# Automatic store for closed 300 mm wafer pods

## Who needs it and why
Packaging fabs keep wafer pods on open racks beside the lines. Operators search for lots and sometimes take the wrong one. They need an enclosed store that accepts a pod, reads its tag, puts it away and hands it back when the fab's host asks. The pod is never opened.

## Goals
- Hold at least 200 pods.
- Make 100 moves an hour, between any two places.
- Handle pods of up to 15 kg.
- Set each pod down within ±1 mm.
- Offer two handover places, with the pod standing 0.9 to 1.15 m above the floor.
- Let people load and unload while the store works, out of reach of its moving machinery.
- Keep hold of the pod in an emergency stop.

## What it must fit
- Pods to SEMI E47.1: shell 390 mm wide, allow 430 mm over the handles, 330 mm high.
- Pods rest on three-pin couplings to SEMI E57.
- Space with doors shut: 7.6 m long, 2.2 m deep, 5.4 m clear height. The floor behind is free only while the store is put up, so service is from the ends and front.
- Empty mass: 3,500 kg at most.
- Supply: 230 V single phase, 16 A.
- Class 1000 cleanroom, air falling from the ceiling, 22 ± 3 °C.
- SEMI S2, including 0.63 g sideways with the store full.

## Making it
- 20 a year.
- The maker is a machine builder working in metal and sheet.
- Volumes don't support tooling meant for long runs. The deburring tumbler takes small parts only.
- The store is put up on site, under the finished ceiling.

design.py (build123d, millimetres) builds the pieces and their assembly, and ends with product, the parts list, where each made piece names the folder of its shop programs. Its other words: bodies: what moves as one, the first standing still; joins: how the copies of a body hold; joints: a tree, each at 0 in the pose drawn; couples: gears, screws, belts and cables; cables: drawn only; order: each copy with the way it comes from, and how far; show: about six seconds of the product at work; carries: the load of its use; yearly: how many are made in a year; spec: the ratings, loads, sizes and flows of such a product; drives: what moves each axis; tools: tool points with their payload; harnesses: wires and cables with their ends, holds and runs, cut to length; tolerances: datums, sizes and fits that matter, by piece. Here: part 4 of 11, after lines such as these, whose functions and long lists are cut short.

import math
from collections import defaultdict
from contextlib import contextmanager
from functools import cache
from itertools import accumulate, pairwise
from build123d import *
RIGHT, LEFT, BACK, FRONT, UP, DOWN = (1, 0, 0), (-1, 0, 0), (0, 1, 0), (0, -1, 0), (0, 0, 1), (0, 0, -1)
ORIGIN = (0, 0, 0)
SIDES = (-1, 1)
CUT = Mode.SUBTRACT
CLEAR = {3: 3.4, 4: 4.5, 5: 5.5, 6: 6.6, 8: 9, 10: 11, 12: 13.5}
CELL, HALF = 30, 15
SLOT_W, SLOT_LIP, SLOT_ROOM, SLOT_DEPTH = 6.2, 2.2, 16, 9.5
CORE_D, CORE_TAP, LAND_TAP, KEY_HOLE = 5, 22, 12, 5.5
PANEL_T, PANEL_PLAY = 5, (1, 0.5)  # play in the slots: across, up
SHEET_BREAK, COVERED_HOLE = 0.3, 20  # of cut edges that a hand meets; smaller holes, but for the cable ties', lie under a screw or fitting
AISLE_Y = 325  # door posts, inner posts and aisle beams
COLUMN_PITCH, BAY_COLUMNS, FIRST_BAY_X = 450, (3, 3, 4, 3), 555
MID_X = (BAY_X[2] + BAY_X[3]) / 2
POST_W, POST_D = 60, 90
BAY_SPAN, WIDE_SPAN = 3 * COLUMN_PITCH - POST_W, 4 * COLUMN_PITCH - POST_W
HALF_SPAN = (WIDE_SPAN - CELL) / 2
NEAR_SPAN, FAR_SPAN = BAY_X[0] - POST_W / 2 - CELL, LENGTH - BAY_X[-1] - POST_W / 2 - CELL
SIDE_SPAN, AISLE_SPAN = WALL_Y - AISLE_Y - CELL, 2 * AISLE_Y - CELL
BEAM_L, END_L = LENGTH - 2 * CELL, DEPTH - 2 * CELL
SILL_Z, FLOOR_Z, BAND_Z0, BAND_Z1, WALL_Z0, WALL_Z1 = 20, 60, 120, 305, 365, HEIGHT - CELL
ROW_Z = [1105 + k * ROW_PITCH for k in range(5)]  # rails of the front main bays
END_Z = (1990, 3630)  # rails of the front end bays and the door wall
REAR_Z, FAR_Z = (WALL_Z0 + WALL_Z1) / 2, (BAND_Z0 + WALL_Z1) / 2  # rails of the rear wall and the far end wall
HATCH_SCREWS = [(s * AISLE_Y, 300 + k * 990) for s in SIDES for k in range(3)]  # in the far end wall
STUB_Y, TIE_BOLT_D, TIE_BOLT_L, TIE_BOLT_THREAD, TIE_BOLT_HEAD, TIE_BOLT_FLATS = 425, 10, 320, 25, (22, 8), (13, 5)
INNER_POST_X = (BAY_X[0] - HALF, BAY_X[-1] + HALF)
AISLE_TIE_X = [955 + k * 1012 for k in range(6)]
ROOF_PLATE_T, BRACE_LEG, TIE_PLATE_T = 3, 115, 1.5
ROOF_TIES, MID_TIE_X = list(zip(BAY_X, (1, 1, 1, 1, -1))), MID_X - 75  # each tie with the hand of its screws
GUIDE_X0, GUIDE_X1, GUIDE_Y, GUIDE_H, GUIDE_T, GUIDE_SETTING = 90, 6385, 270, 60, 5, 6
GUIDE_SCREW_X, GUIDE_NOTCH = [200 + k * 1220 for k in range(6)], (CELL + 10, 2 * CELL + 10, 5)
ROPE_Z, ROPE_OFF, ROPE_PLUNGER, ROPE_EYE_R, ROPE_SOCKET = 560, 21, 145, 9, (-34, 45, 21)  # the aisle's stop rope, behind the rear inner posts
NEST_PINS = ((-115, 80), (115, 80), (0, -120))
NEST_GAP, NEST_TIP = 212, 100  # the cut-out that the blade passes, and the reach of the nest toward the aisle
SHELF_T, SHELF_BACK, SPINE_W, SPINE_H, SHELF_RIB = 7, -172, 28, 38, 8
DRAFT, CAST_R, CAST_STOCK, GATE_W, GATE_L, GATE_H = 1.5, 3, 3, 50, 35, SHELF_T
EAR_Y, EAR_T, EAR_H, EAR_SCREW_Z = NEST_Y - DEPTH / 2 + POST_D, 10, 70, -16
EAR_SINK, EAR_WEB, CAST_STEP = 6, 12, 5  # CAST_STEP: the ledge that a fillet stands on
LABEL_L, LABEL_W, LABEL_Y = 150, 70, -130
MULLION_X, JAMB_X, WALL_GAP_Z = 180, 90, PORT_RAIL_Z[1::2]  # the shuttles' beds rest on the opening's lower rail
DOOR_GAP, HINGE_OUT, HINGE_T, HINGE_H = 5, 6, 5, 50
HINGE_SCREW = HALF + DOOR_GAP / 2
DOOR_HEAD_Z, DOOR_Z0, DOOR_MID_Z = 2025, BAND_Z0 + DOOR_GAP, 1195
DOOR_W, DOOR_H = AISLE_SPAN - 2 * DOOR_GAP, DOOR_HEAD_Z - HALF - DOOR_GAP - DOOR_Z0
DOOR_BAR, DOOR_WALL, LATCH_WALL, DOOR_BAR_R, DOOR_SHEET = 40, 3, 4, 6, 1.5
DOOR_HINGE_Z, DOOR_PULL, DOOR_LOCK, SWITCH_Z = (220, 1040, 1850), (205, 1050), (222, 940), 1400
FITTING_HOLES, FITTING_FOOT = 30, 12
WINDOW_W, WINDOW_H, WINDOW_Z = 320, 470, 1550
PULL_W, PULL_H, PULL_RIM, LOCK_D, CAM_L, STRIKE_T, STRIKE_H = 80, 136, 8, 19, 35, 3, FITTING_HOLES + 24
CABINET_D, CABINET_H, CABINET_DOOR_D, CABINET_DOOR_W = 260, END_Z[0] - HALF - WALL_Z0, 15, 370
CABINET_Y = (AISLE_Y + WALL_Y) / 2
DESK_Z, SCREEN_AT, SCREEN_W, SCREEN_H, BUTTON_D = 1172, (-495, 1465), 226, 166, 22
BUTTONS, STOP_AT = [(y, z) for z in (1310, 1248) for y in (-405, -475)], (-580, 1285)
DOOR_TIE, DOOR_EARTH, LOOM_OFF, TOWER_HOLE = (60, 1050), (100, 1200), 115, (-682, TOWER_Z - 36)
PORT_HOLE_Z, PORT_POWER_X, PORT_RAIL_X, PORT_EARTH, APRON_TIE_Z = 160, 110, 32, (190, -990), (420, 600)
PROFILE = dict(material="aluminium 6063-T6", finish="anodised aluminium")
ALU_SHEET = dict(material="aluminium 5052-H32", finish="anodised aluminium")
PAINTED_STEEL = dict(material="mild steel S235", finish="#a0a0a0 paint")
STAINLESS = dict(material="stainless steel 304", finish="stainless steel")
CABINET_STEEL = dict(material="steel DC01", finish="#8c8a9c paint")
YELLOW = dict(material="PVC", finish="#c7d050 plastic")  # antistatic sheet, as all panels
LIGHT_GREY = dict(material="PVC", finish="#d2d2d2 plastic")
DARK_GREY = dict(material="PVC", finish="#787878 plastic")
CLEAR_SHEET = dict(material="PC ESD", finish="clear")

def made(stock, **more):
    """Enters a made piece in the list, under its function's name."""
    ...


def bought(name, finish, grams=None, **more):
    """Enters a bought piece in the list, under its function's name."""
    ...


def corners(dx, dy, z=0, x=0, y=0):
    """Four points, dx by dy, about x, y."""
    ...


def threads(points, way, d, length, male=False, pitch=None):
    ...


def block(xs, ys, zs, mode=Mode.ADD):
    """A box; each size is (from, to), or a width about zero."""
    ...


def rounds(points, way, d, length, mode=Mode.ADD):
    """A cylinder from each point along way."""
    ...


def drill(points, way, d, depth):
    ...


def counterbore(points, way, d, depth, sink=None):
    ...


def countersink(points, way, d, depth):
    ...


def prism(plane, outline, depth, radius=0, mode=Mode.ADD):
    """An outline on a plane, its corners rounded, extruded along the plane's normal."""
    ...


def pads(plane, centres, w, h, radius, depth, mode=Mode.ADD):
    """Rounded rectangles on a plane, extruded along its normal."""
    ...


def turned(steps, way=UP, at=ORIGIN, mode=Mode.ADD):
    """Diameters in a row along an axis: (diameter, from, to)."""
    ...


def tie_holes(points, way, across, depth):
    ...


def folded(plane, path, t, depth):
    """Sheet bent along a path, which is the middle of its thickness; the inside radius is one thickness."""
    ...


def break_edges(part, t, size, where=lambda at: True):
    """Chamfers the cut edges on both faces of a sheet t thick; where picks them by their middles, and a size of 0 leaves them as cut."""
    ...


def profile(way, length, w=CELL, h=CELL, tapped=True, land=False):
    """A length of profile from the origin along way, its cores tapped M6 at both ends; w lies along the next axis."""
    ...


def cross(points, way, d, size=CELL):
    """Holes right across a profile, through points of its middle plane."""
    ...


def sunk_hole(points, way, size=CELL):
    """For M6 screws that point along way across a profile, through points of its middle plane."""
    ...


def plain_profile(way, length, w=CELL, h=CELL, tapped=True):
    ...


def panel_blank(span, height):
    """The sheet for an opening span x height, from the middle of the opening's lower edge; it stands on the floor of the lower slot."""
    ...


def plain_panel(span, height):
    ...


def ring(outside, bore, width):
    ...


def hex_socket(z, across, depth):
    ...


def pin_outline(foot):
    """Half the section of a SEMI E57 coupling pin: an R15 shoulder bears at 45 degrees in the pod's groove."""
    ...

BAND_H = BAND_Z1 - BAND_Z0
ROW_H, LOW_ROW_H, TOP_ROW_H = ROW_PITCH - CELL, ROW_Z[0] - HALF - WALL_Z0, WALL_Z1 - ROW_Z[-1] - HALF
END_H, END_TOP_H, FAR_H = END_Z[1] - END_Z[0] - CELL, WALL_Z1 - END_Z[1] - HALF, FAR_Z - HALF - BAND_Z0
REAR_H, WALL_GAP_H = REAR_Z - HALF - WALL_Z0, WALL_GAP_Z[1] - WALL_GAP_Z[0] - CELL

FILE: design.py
@made(PROFILE)
def make_opening_rail():
    """Over and under the wall's opening; the jambs stand between the two."""
    with BuildPart() as part:
        profile(RIGHT, BAY_SPAN)
        cross([(BAY_SPAN / 2 + s * JAMB_X, 0, 0) for s in SIDES], UP, KEY_HOLE)
    return part.part


@made(PROFILE)
def make_wide_rail():
    return plain_profile(RIGHT, WIDE_SPAN)


@made(PROFILE)
def make_half_rail():
    return plain_profile(RIGHT, HALF_SPAN)


@made(PROFILE)
def make_near_rail():
    return plain_profile(RIGHT, NEAR_SPAN)


@made(PROFILE)
def make_far_rail():
    return plain_profile(RIGHT, FAR_SPAN)


@made(PROFILE)
def make_side_rail():
    return plain_profile(RIGHT, SIDE_SPAN)


@made(PROFILE)
def make_aisle_rail():
    return plain_profile(RIGHT, AISLE_SPAN)


@made(PROFILE)
def make_jamb():
    return plain_profile(UP, WALL_GAP_H)


@made(YELLOW)
def make_bay_panel():
    return plain_panel(BAY_SPAN, ROW_H)


@made(YELLOW)
def make_low_bay_panel():
    return plain_panel(BAY_SPAN, LOW_ROW_H)


@made(YELLOW)
def make_top_bay_panel():
    return plain_panel(BAY_SPAN, TOP_ROW_H)


@made(YELLOW)
def make_wide_panel():
    return plain_panel(WIDE_SPAN, ROW_H)


@made(YELLOW)
def make_low_wide_panel():
    return plain_panel(WIDE_SPAN, LOW_ROW_H)


@made(YELLOW)
def make_top_wide_panel():
    return plain_panel(WIDE_SPAN, TOP_ROW_H)


@made(YELLOW)
def make_apron_panel():
    with BuildPart() as part:
        panel_blank(BAY_SPAN, WALL_GAP_Z[0] - HALF - WALL_Z0)
        tie_holes([(0, z - WALL_Z0, -PANEL_T / 2) for z in APRON_TIE_Z], UP, RIGHT, PANEL_T)
    return part.part


@made(YELLOW)
def make_header_panel():
    return plain_panel(BAY_SPAN, ROW_Z[1] - WALL_GAP_Z[1] - CELL)


@made(LIGHT_GREY)
def make_pier_panel():
    return plain_panel(2 * JAMB_X - CELL, WALL_GAP_H)


@made(YELLOW)
def make_near_panel():
    return plain_panel(NEAR_SPAN, END_H)


@made(YELLOW)
def make_top_near_panel():
    return plain_panel(NEAR_SPAN, END_TOP_H)


@made(YELLOW)
def make_far_panel():
    return plain_panel(FAR_SPAN, END_H)


@made(YELLOW)
def make_top_far_panel():
    return plain_panel(FAR_SPAN, END_TOP_H)


@made(LIGHT_GREY)
def make_rear_panel():
    return plain_panel(BAY_SPAN, REAR_H)


@made(LIGHT_GREY)
def make_half_rear_panel():
    return plain_panel(HALF_SPAN, REAR_H)


@made(YELLOW)
def make_side_panel():
    return plain_panel(SIDE_SPAN, END_H)


@made(YELLOW)
def make_tower_panel():
    """The tower's cable passes it behind the arm"""
    with BuildPart() as part:
        panel_blank(SIDE_SPAN, END_H)
        cross([(TOWER_HOLE[0] + CABINET_Y, TOWER_HOLE[1] - END_Z[0] - HALF, 0)], UP, 8, PANEL_T)
    return part.part


@made(YELLOW)
def make_far_side_panel():
    return plain_panel(SIDE_SPAN, FAR_H)


@made(YELLOW)
def make_top_side_panel():
    return plain_panel(SIDE_SPAN, END_TOP_H)


@made(YELLOW)
def make_rear_near_panel():
    return plain_panel(NEAR_SPAN, REAR_H)


@made(YELLOW)
def make_rear_far_panel():
    return plain_panel(FAR_SPAN, REAR_H)


@made(YELLOW)
def make_far_aisle_panel():
    return plain_panel(AISLE_SPAN, FAR_H)


@made(YELLOW)
def make_service_hatch():
    """A fixed guard, screwed over the aisle's far end. With the isolator locked off, the fitter takes it down to reach the fork's side of the robot"""
    with BuildPart() as part:
        block((BAND_Z0 - HALF, FAR_Z), 2 * AISLE_Y + CELL, (0, PANEL_T))
        drill([(z, y, 0) for y, z in HATCH_SCREWS], UP, CLEAR[6], PANEL_T)
    return part.part


@bought("rope-pull emergency stop switch, latching, two channels, with stop button, tensioner and 6 m of red rope", "#e8d020 plastic", 650)
def make_rope_switch():
    """Its foot lies on z = 0, and the rope leaves toward +y"""
    with BuildPart() as part:
        block(FITTING_HOLES + 14, (-HALF, CELL), (0, FITTING_FOOT))
        pads(Plane.XY, [(0, 65)], 44, 100, 4, 2 * ROPE_OFF)
        rounds([(0, ROPE_PLUNGER, ROPE_OFF)], FRONT, 10, 30)
        rounds([ROPE_SOCKET], RIGHT, 12, 12)
        turned([(16, 22, 34), (36, 34, 44)], RIGHT, (0, 65, ROPE_OFF))
        drill([(s * FITTING_HOLES / 2, 0, 0) for s in SIDES], UP, CLEAR[6], FITTING_FOOT)
    return part.part


@bought("eye bolt M6 for the stop rope", "stainless steel", 20, threads=threads([ORIGIN], DOWN, 6, 8, male=True))
def make_rope_eye():
    with BuildPart() as part:
        turned([(6, -8, 0), (16, 0, 4), (8, 4, ROPE_OFF)])
        turned([(2 * ROPE_EYE_R, -5, 5)], RIGHT, (0, 0, ROPE_OFF))
        cross([(0, 0, ROPE_OFF)], RIGHT, ROPE_EYE_R)
    return part.part


@made(YELLOW)
def make_top_aisle_panel():
    return plain_panel(AISLE_SPAN, END_TOP_H)


@made(YELLOW)
def make_overdoor_panel():
    return plain_panel(AISLE_SPAN, END_Z[1] - DOOR_HEAD_Z - CELL)

@made(YELLOW)
def make_stub_panel():
    return plain_panel(STUB_Y - AISLE_Y - CELL, BAND_H)


@made(DARK_GREY)
def make_grey_panel():
    return plain_panel(SIDE_SPAN, DESK_Z - HALF - WALL_Z0)


@made(YELLOW)
def make_operator_panel():
    def flat(y, z):
        return y + CABINET_Y, z - DESK_Z - HALF

    with BuildPart() as part:
        panel_blank(SIDE_SPAN, END_Z[0] - DESK_Z - CELL)
        pads(Plane.XY.offset(-PANEL_T / 2), [flat(*SCREEN_AT)], SCREEN_W - 30, SCREEN_H - 30, 4, PANEL_T, CUT)
        cross(corners(SCREEN_W - 14, SCREEN_H - 14, 0, *flat(*SCREEN_AT)), UP, CLEAR[4], PANEL_T)
        cross([(*flat(*at), 0) for at in (*BUTTONS, STOP_AT)], UP, BUTTON_D + 0.5, PANEL_T)
    return part.part


# ================================================================ Roof

def top_rail(side):
    with BuildPart() as part:
        profile(RIGHT, BEAM_L)
        cross([(x - s * HALF - CELL, 0, 0) for x, s in ROOF_TIES], UP, CLEAR[6])
        sunk_hole([(MID_TIE_X - CELL, 0, 0)], (0, -side, 0))
        if side > 0:
            sunk_hole([(MID_X - CELL, 0, 0)], DOWN)
    return part.part


@made(PROFILE)
def make_top_rail():
    return top_rail(-1)


@made(PROFILE)
def make_rear_top_rail():
    return top_rail(1)


@made(PROFILE)
def make_end_top_rail():
    with BuildPart() as part:
        profile(BACK, END_L, tapped=False)
        sunk_hole([(0, END_L / 2 + s * AISLE_Y, 0) for s in SIDES], DOWN)
    return part.part


def aisle_beam(side):
    with BuildPart() as part:
        profile(RIGHT, BEAM_L, CELL, 2 * CELL)
        sunk_hole([(x - CELL, 0, HALF) for x in (MID_TIE_X, *(x + s * HALF for x, s in ROOF_TIES))], (0, side, 0))
        sunk_hole([(x - CELL, 0, 0) for x in INNER_POST_X], DOWN, 2 * CELL)
        cross([(x - CELL, 0, HALF) for x in AISLE_TIE_X], BACK, CLEAR[6])
    return part.part


@made(PROFILE)
def make_front_aisle_beam():
    return aisle_beam(-1)


@made(PROFILE)
def make_rear_aisle_beam():
    return aisle_beam(1)


@made(PROFILE, finish="#9e9cb0 anodised aluminium")
def make_top_guide():
    """An angle under the rear aisle beam; the mast's two rollers run on its hanging leg. Slots let it be set parallel to the track."""
    w, length = AISLE_Y + HALF - GUIDE_Y, GUIDE_X1 - GUIDE_X0
    with BuildPart() as part:
        prism(Plane.YZ, [(0, 0), (0, -GUIDE_H), (GUIDE_T, -GUIDE_H), (GUIDE_T, -GUIDE_T), (w, -GUIDE_T), (w, 0)], length, 1)
        pads(Plane.XY.offset(-GUIDE_T), [(INNER_POST_X[0] - GUIDE_X0, w)], *GUIDE_NOTCH, GUIDE_T, CUT)  # clears the inner post
        with BuildSketch():
            with Locations(*((x - GUIDE_X0, w - HALF) for x in GUIDE_SCREW_X)):
                SlotCenterToCenter(GUIDE_SETTING, CLEAR[6], rotation=90)
        extrude(amount=-GUIDE_T, mode=CUT)
    return part.part


@made(PROFILE)
def make_roof_tie():
    """From the top rail, over a shelf post, to the aisle beam."""
    with BuildPart() as part:
        profile(BACK, SIDE_SPAN, CELL, POST_W)
        cross([(HALF, CELL + HALF, 0)], UP, CLEAR[6])
    return part.part


@made(PROFILE)
def make_aisle_tie():
    return plain_profile(BACK, AISLE_SPAN)


@made(CABINET_STEEL, finish="#6e6e74 paint")
def make_tie_plate():
    """Lies on beam and tie and keeps the tie from turning on its screw, which also holds the plate's tab."""
    t, back = TIE_PLATE_T, TIE_PLATE_T - HALF
    with BuildPart() as part:
        prism(Plane.XY, [(-45, back), (45, back), (45, HALF), (HALF, 55), (-HALF, 55), (-45, HALF)], t, 3)
        folded(Plane.YZ.offset(-HALF), [(-HALF - t / 2, -CELL), (-HALF - t / 2, t / 2), (0, t / 2)], t, CELL)
        drill([(0, -HALF, -HALF)], FRONT, CLEAR[6], t)
    return part.part


def roof_gusset(braced):
    plane, strut = Plane.XY.offset(-ROOF_PLATE_T / 2), 30
    reach = {s: CELL + BRACE_LEG if s in braced else CELL + 10 for s in SIDES}
    edge = [(reach[1], -HALF), (reach[1], HALF), (CELL, HALF + BRACE_LEG), (-CELL, HALF + BRACE_LEG), (-reach[-1], HALF), (-reach[-1], -HALF)]
    with BuildPart() as part:
        prism(plane, edge, ROOF_PLATE_T, 3)
        for s in braced:
            prism(plane, [(s * CELL, HALF), (s * (CELL + BRACE_LEG - strut), HALF), (s * CELL, HALF + BRACE_LEG - strut)][::s], ROOF_PLATE_T, 3, CUT)
        cross([(-HALF, 0, 0), (HALF, 2 * CELL, 0)], UP, CLEAR[6], ROOF_PLATE_T)
    return part.part


@made(ALU_SHEET)
def make_roof_gusset():
    return roof_gusset(SIDES)


@made(ALU_SHEET)
def make_end_gusset():
    return roof_gusset((1,))


@bought("slot clamp with an eye for a ceiling stay and a T-bolt for slot 6", "#a0522d paint", 50)
def make_stay_lug():
    """Its T-bolt draws it onto the slot's lips."""
    with BuildPart() as part:
        pads(Plane.XY, [(0, 0)], 45, 16, 5, 12)
        block(16, SLOT_W, (-SLOT_LIP, 0))
        block(16, SLOT_ROOM - 2, (-SLOT_LIP - 3, -SLOT_LIP))
        cross([(14, 0, 6)], BACK, 6)
        hex_socket(12, 4, 3)
    return part.part


# ================================================================ Shelves

def nest_gap(x):
    """The cut-out that the blade passes, open toward +y."""
    with BuildSketch(mode=Mode.PRIVATE) as sketch:
        with Locations((x, NEST_GAP / 2 - 5)):
            SlotCenterToCenter(NEST_GAP, NEST_GAP, rotation=90)
    return sketch.sketch


def nest_places(columns):
    return [COLUMN_PITCH * (k - (columns - 1) / 2) for k in range(columns)]


def shelf_end(columns):
    return (columns * COLUMN_PITCH - POST_W) / 2 - 4


def shelf_casting(columns):
    """A plate with a spine, ribs and two ears, parted at its top face; each ear hangs from the spine's end in fillets."""
    end, nests, back = shelf_end(columns), nest_places(columns), SHELF_BACK + CAST_STEP
    side, tip = end - 2 * CAST_STEP, columns * COLUMN_PITCH / 2 - 1 - 2 * CAST_STEP
    front, rear = EAR_Y + EAR_T + EAR_SINK - 1 - CAST_STEP, EAR_Y - CAST_STOCK - 1
    rib_x = [x + COLUMN_PITCH / 2 for x in nests[:-1]] + [s * (side - EAR_WEB / 2) for s in SIDES]
    gaps = [nest_gap(x) for x in nests]

    def ears(more):
        """Both ears' outlines, so much larger all round."""
        root, tail = side - EAR_WEB - more, back + CAST_STEP - more
        outline = [(root, tail), (side + more, tail), (side + more, rear - more), (tip + more, rear - more), (tip + more, front + more), (root, front + more)]
        for s in SIDES:
            Polygon(*[(s * x, y) for x, y in outline][::s], align=None)

    def blend(depth):
        """Fillets all that stands on the face so far under the top."""
        face = part.faces().filter_by(Plane.XY).filter_by_position(Axis.Z, -depth - 1, 1 - depth).sort_by(SortBy.AREA)[-1]
        fillet([edge for wire in face.inner_wires() for edge in wire.edges()], CAST_R)

    with BuildPart() as part:
        with BuildSketch() as ribs:
            with Locations((0, back + SPINE_W / 2)):
                Rectangle(2 * (end - CAST_STEP), SPINE_W)
            ears(CAST_STEP)
            with Locations(*((x, back) for x in rib_x)):
                Rectangle(SHELF_RIB, NEST_TIP - 15 - back, align=(Align.CENTER, Align.MIN))
            fillet(ribs.vertices(), CAST_R + 0.5)
        extrude(amount=SPINE_H, dir=DOWN, taper=DRAFT)
        prism(Plane.YZ.offset(-end), [(-80, -SPINE_H), (NEST_TIP, -SPINE_H), (NEST_TIP, -SHELF_T - CAST_R)], 2 * end, mode=CUT)
        with BuildSketch() as plate:
            with Locations((0, SHELF_BACK)):
                Rectangle(2 * end, NEST_TIP - SHELF_BACK, align=(Align.CENTER, Align.MIN))
            ears(2 * CAST_STEP)
            add(gaps, mode=CUT)
            fillet([v for v in plate.vertices() if round(v.Y) == NEST_TIP or abs(v.X) > side], 6)
        extrude(amount=SHELF_T, dir=DOWN, taper=DRAFT)
        blend(SHELF_T)
        with BuildSketch() as heels:
            ears(0)
            fillet(heels.vertices(), CAST_R)
        extrude(amount=EAR_H, dir=DOWN, taper=DRAFT)
        blend(SPINE_H)
        with BuildSketch():
            with Locations((0, SHELF_BACK)):
                Rectangle(GATE_W, 2 * GATE_L)
        extrude(amount=GATE_H, dir=DOWN, taper=DRAFT)
    return part.part


def shelf(columns):
    """A row of nests about the bay's middle, the aisle toward +y, the pins' feet on z = 0 (SEMI E57)."""
    half, end, casting = columns * COLUMN_PITCH / 2, shelf_end(columns), shelf_casting(columns)
    with BuildPart() as pin:
        revolve(pin_outline([(0, 0)]), Axis.Z)
    with BuildPart() as part:
        add(casting)
        block(GATE_W, (SHELF_BACK - GATE_L, SHELF_BACK), (-GATE_H, 0), CUT)
        for s in SIDES:
            block((s * (end + 1), s * half), (SHELF_BACK, EAR_Y), (-EAR_H, 0), CUT)  # seat on the post
            counterbore([(s * (half - HALF), EAR_Y + EAR_T + EAR_SINK, EAR_SCREW_Z)], FRONT, 6, EAR_T + EAR_SINK, EAR_SINK)
        with Locations(*((x + u, v, 0) for x in nest_places(columns) for u, v in NEST_PINS)):
            add(pin.part)
    return part.part


SHELF = dict(material="aluminium A356", finish="white paint")  # dissipative powder coat


@made(SHELF)
def make_shelf():
    return shelf(3)


@made(SHELF)
def make_wide_shelf():
    return shelf(4)


@made(dict(material="PVC", finish="#6cc474 plastic"))
def make_teach_target():
    """Marks the line between two columns on the top shelves; the fitter sets his teaching jig by it."""
    with BuildPart() as part:
        pads(Plane.XY, [(0, 0)], LABEL_L, LABEL_W, 4, 1.5)
    return part.part


# ================================================================ Doors: hardware

HINGE = "butt hinge 50 x 65 for profile 30, cast stainless, tapped M5 to be screwed from inside the guard"
CABINET_HINGE = "cabinet hinge 50 x 65 for a door 15 proud, cast stainless"
HINGE_FACE, CABINET_HINGE_FOOT = HINGE_OUT - HINGE_T, 8


def hinge_knuckles(side):
    """About the pin, which the fixed leaf (side -1) has."""
    knuckle, third = 2 * HINGE_OUT - 1, HINGE_H / 6
    for span in [(0.1 - third, third - 0.1)] if side > 0 else [(-HINGE_H / 2, -third), (third, HINGE_H / 2)]:
        turned([(knuckle, *span)])
        block((0, side * HINGE_OUT), (HINGE_FACE, knuckle / 2 - 0.5), span)
    if side > 0:
        cross([ORIGIN], UP, 5.1, HINGE_H)
    else:
        turned([(5, -third, third)])


def hinge_leaf(side):
    """It lies on y = HINGE_OUT."""
    with BuildPart() as part:
        block((side * HINGE_OUT, side * (HINGE_SCREW + HALF)), (HINGE_FACE, HINGE_OUT), HINGE_H)
        hinge_knuckles(side)
        drill([(side * HINGE_SCREW, HINGE_FACE, 0)], BACK, 5, HINGE_T)
    return part.part


def leaf_words(side):
    return dict(material="stainless steel 304", threads=threads([(side * HINGE_SCREW, HINGE_OUT, 0)], FRONT, 5, HINGE_T))


@bought(HINGE, "stainless steel", 80, **leaf_words(-1))
def make_hinge_base():
    return hinge_leaf(-1)


@bought(HINGE, "stainless steel", 60, **leaf_words(1))
def make_hinge_leaf():
    return hinge_leaf(1)


@bought(CABINET_HINGE, "#8c8a9c paint", 140)
def make_cabinet_hinge_base():
    """Cranked back to the post."""
    post = HINGE_OUT + CABINET_DOOR_D
    with BuildPart() as part:
        block((-HINGE_OUT, -HINGE_OUT - 4), (HINGE_FACE, post), HINGE_H)
        block((-HINGE_OUT, -HINGE_SCREW - 11), (post - CABINET_HINGE_FOOT, post), HINGE_H)
        hinge_knuckles(-1)
        countersink([(-HINGE_SCREW, post - CABINET_HINGE_FOOT, 0)], BACK, 6, CABINET_HINGE_FOOT)
    return part.part


@bought(CABINET_HINGE, "#8c8a9c paint", 60, **leaf_words(1))
def make_cabinet_hinge_leaf():
    return hinge_leaf(1)


CAM_LOCK = "quarter-turn cam lock 19 for a double-bit key, with detent and stops"  # it has no cylinder: from inside, a hand turns the cam
CAM_Z = (CELL - PANEL_T) / 2 + STRIKE_T + 0.5  # the cam clears the strike by its tolerances


@bought(CAM_LOCK, "chrome", 28, threads=threads([ORIGIN], DOWN, LOCK_D, 8, male=True, pitch=1))
def make_lock_body():
    """Its collar bears on the door's inner face, z = 0."""
    with BuildPart() as part:
        turned([(LOCK_D, -8, CAM_Z - 0.1), (26, 0, 3)])
        turned([(12.1, -8, CAM_Z)], mode=CUT)
    return part.part


@bought(CAM_LOCK, "blackened steel", 30)
def make_lock_cam():
    with BuildPart() as part:
        turned([(12, -8, CAM_Z)])
        pads(Plane.XY.offset(CAM_Z), [(CAM_L / 2 - 4.5, 0)], CAM_L + 9, 18, 6, 2.5)
        block(2, 8, (-8, 0), CUT)
    return part.part


@bought("bezel nut M19 x 1", "blackened steel", 5, threads=threads([ORIGIN], UP, LOCK_D, 3, pitch=1))
def make_lock_bezel():
    return ring(26, LOCK_D, 3)


def flush_pull(t):
    """For a panel t thick; its rim lies on the outer face, z = 0."""
    w, h = PULL_W - 2 * PULL_RIM, PULL_H - 2 * PULL_RIM
    with BuildPart() as part:
        pads(Plane.XY.offset(-3), [(0, 0)], PULL_W, PULL_H, 5, 3)
        pads(Plane.XY, [(0, 0)], w, h, 4, 16)
        for s in SIDES:
            prism(Plane.XZ.offset(-15), [(s * (w / 2 - 1), t), (s * (w / 2 + 0.8), t), (s * (w / 2 - 1), t + 9)], 30)
        pads(Plane.XY.offset(-3), [(0, 0)], w - 4, h - 4, 3, 17, CUT)
        block((6, w / 2), h - 2, (-3, 0))  # the lip that the fingers hook behind
    return part.part


@bought("snap-in flush pull 80 x 136 for a panel of 5, ABS", "#d8d8e0 plastic", 45, material="ABS")
def make_flush_pull():
    return flush_pull(PANEL_T)


@bought("snap-in flush pull 80 x 136 for a sheet of 1.5, ABS", "#a4a4a4 plastic", 45, material="ABS")
def make_door_pull():
    return flush_pull(DOOR_SHEET)


def door_cut_outs(pull, lock):
    pads(Plane.XY.offset(-PANEL_T / 2), [pull], PULL_W - 2 * PULL_RIM + 0.4, PULL_H - 2 * PULL_RIM + 0.4, 4, PANEL_T, CUT)
    cross([(*lock, 0)], UP, LOCK_D + 0.5, PANEL_T)


def door_stile(height, rails):
    profile(UP, height, tapped=False)
    cross([(0, 0, z) for z in rails], RIGHT, KEY_HOLE)


# ================================================================ Service door: a welded frame of plain tube with two sheets in it

DOOR_RAIL_Z = (DOOR_Z0 + DOOR_BAR / 2, DOOR_MID_Z, DOOR_Z0 + DOOR_H - DOOR_BAR / 2)
DOOR_SPAN, DOOR_SCREW_X = DOOR_W - 2 * DOOR_BAR, DOOR_BAR / 2 - HALF
DOOR_TUBE, DOOR_STEEL = dict(PAINTED_STEEL, finish="#8c8c8e paint"), dict(CABINET_STEEL, finish="#8c8c8e paint")


def door_tube(plane, length, wall=DOOR_WALL):
    pads(plane, [(0, 0)], DOOR_BAR, CELL, DOOR_BAR_R, length)
    pads(plane, [(0, 0)], DOOR_BAR - 2 * wall, CELL - 2 * wall, DOOR_BAR_R - wall, length, CUT)


@made(DOOR_TUBE)
def make_door_hinge_stile():
    """The hinge screws pass its inner wall and bear on the outer one."""
    with BuildPart() as part:
        door_tube(Plane.XY, DOOR_H)
        cross([(DOOR_SCREW_X, 0, z - DOOR_Z0) for z in DOOR_HINGE_Z], BACK, CLEAR[5])
        drill([(DOOR_SCREW_X, 0, z - DOOR_Z0) for z in DOOR_HINGE_Z], BACK, 12, HALF)
    return part.part


@made(DOOR_TUBE)
def make_door_latch_stile():
    with BuildPart() as part:
        door_tube(Plane.XY, DOOR_H, LATCH_WALL)
        drill([(-DOOR_SCREW_X, HALF, SWITCH_Z + s * FITTING_HOLES / 2 - DOOR_Z0) for s in SIDES], FRONT, 4, LATCH_WALL)
    return part.part


@made(DOOR_TUBE)
def make_door_rail():
    with BuildPart() as part:
        door_tube(Plane.ZY.offset(-DOOR_SPAN / 2), DOOR_SPAN)
    return part.part


def door_sheet(low, high):
    """Between the rails at these heights; y is the height over the floor."""
    block(DOOR_SPAN, (low + DOOR_BAR / 2, high - DOOR_BAR / 2), DOOR_SHEET)


@made(DOOR_STEEL)
def make_lower_door_panel():
    with BuildPart() as part:
        door_sheet(*DOOR_RAIL_Z[:2])
        door_cut_outs(DOOR_PULL, DOOR_LOCK)
    return part.part


@made(DOOR_STEEL)
def make_upper_door_panel(edge_break=SHEET_BREAK):
    with BuildPart() as part:
        door_sheet(*DOOR_RAIL_Z[1:])
        pads(Plane.XY.offset(-DOOR_SHEET / 2), [(0, WINDOW_Z)], WINDOW_W, WINDOW_H, 6, DOOR_SHEET, CUT)
        break_edges(part, DOOR_SHEET, edge_break, lambda at: max(abs(at.X) - WINDOW_W / 2, abs(at.Y - WINDOW_Z) - WINDOW_H / 2) < 1)  # round the window; the outline is welded
    return part.part


@made(CLEAR_SHEET)
def make_door_window():
    with BuildPart() as part:
        pads(Plane.XY, [(0, 0)], WINDOW_W + 40, WINDOW_H + 40, 10, PANEL_T)
    return part.part


@made(STAINLESS)
def make_door_strike():
    """Behind the latch post: the door shuts against it and the lock's cam turns behind it."""
    reach = AISLE_Y - DOOR_LOCK[0] - 18
    with BuildPart() as part:
        pads(Plane.YZ, [((HALF - reach) / 2, 0)], reach + HALF, STRIKE_H, 8, STRIKE_T)
        drill([(0, 0, s * FITTING_HOLES / 2) for s in SIDES], RIGHT, CLEAR[6], STRIKE_T)
    return part.part


def door_fitting(depth, height, screw):
    with BuildPart() as part:
        pads(Plane.YZ, [(0, 0)], CELL, height, 3, depth)
        counterbore([(depth, 0, s * FITTING_HOLES / 2) for s in SIDES], LEFT, screw, depth, depth - FITTING_FOOT)
    return part.part


@bought("coded safety switch with guard locking and inside release, 24 V 7 W, two channels", "#c82820 plastic", 280)
def make_door_switch():
    return door_fitting(40, 130, 6)


@bought("coded actuator for the safety switch", "black plastic", 80)
def make_switch_actuator():
    return door_fitting(30, 70, 4)


# ================================================================ Operator's panel and signal tower

@bought("touch screen 10 inch, 24 V 10 W, Ethernet", "#c8c8d4 plastic", 900, threads=threads(corners(SCREEN_W - 14, SCREEN_H - 14), UP, 4, 6))
def make_screen_case():
    with BuildPart() as part:
        pads(Plane.XY, [(0, 0)], SCREEN_W, SCREEN_H, 6, 8)
        pads(Plane.XY.offset(-38), [(0, 0)], SCREEN_W - 31, SCREEN_H - 31, 5, 38)
        block(SCREEN_W - 36, SCREEN_H - 24, (6, 8), CUT)
        drill(corners(SCREEN_W - 14, SCREEN_H - 14), UP, 4, 6)
    return part.part
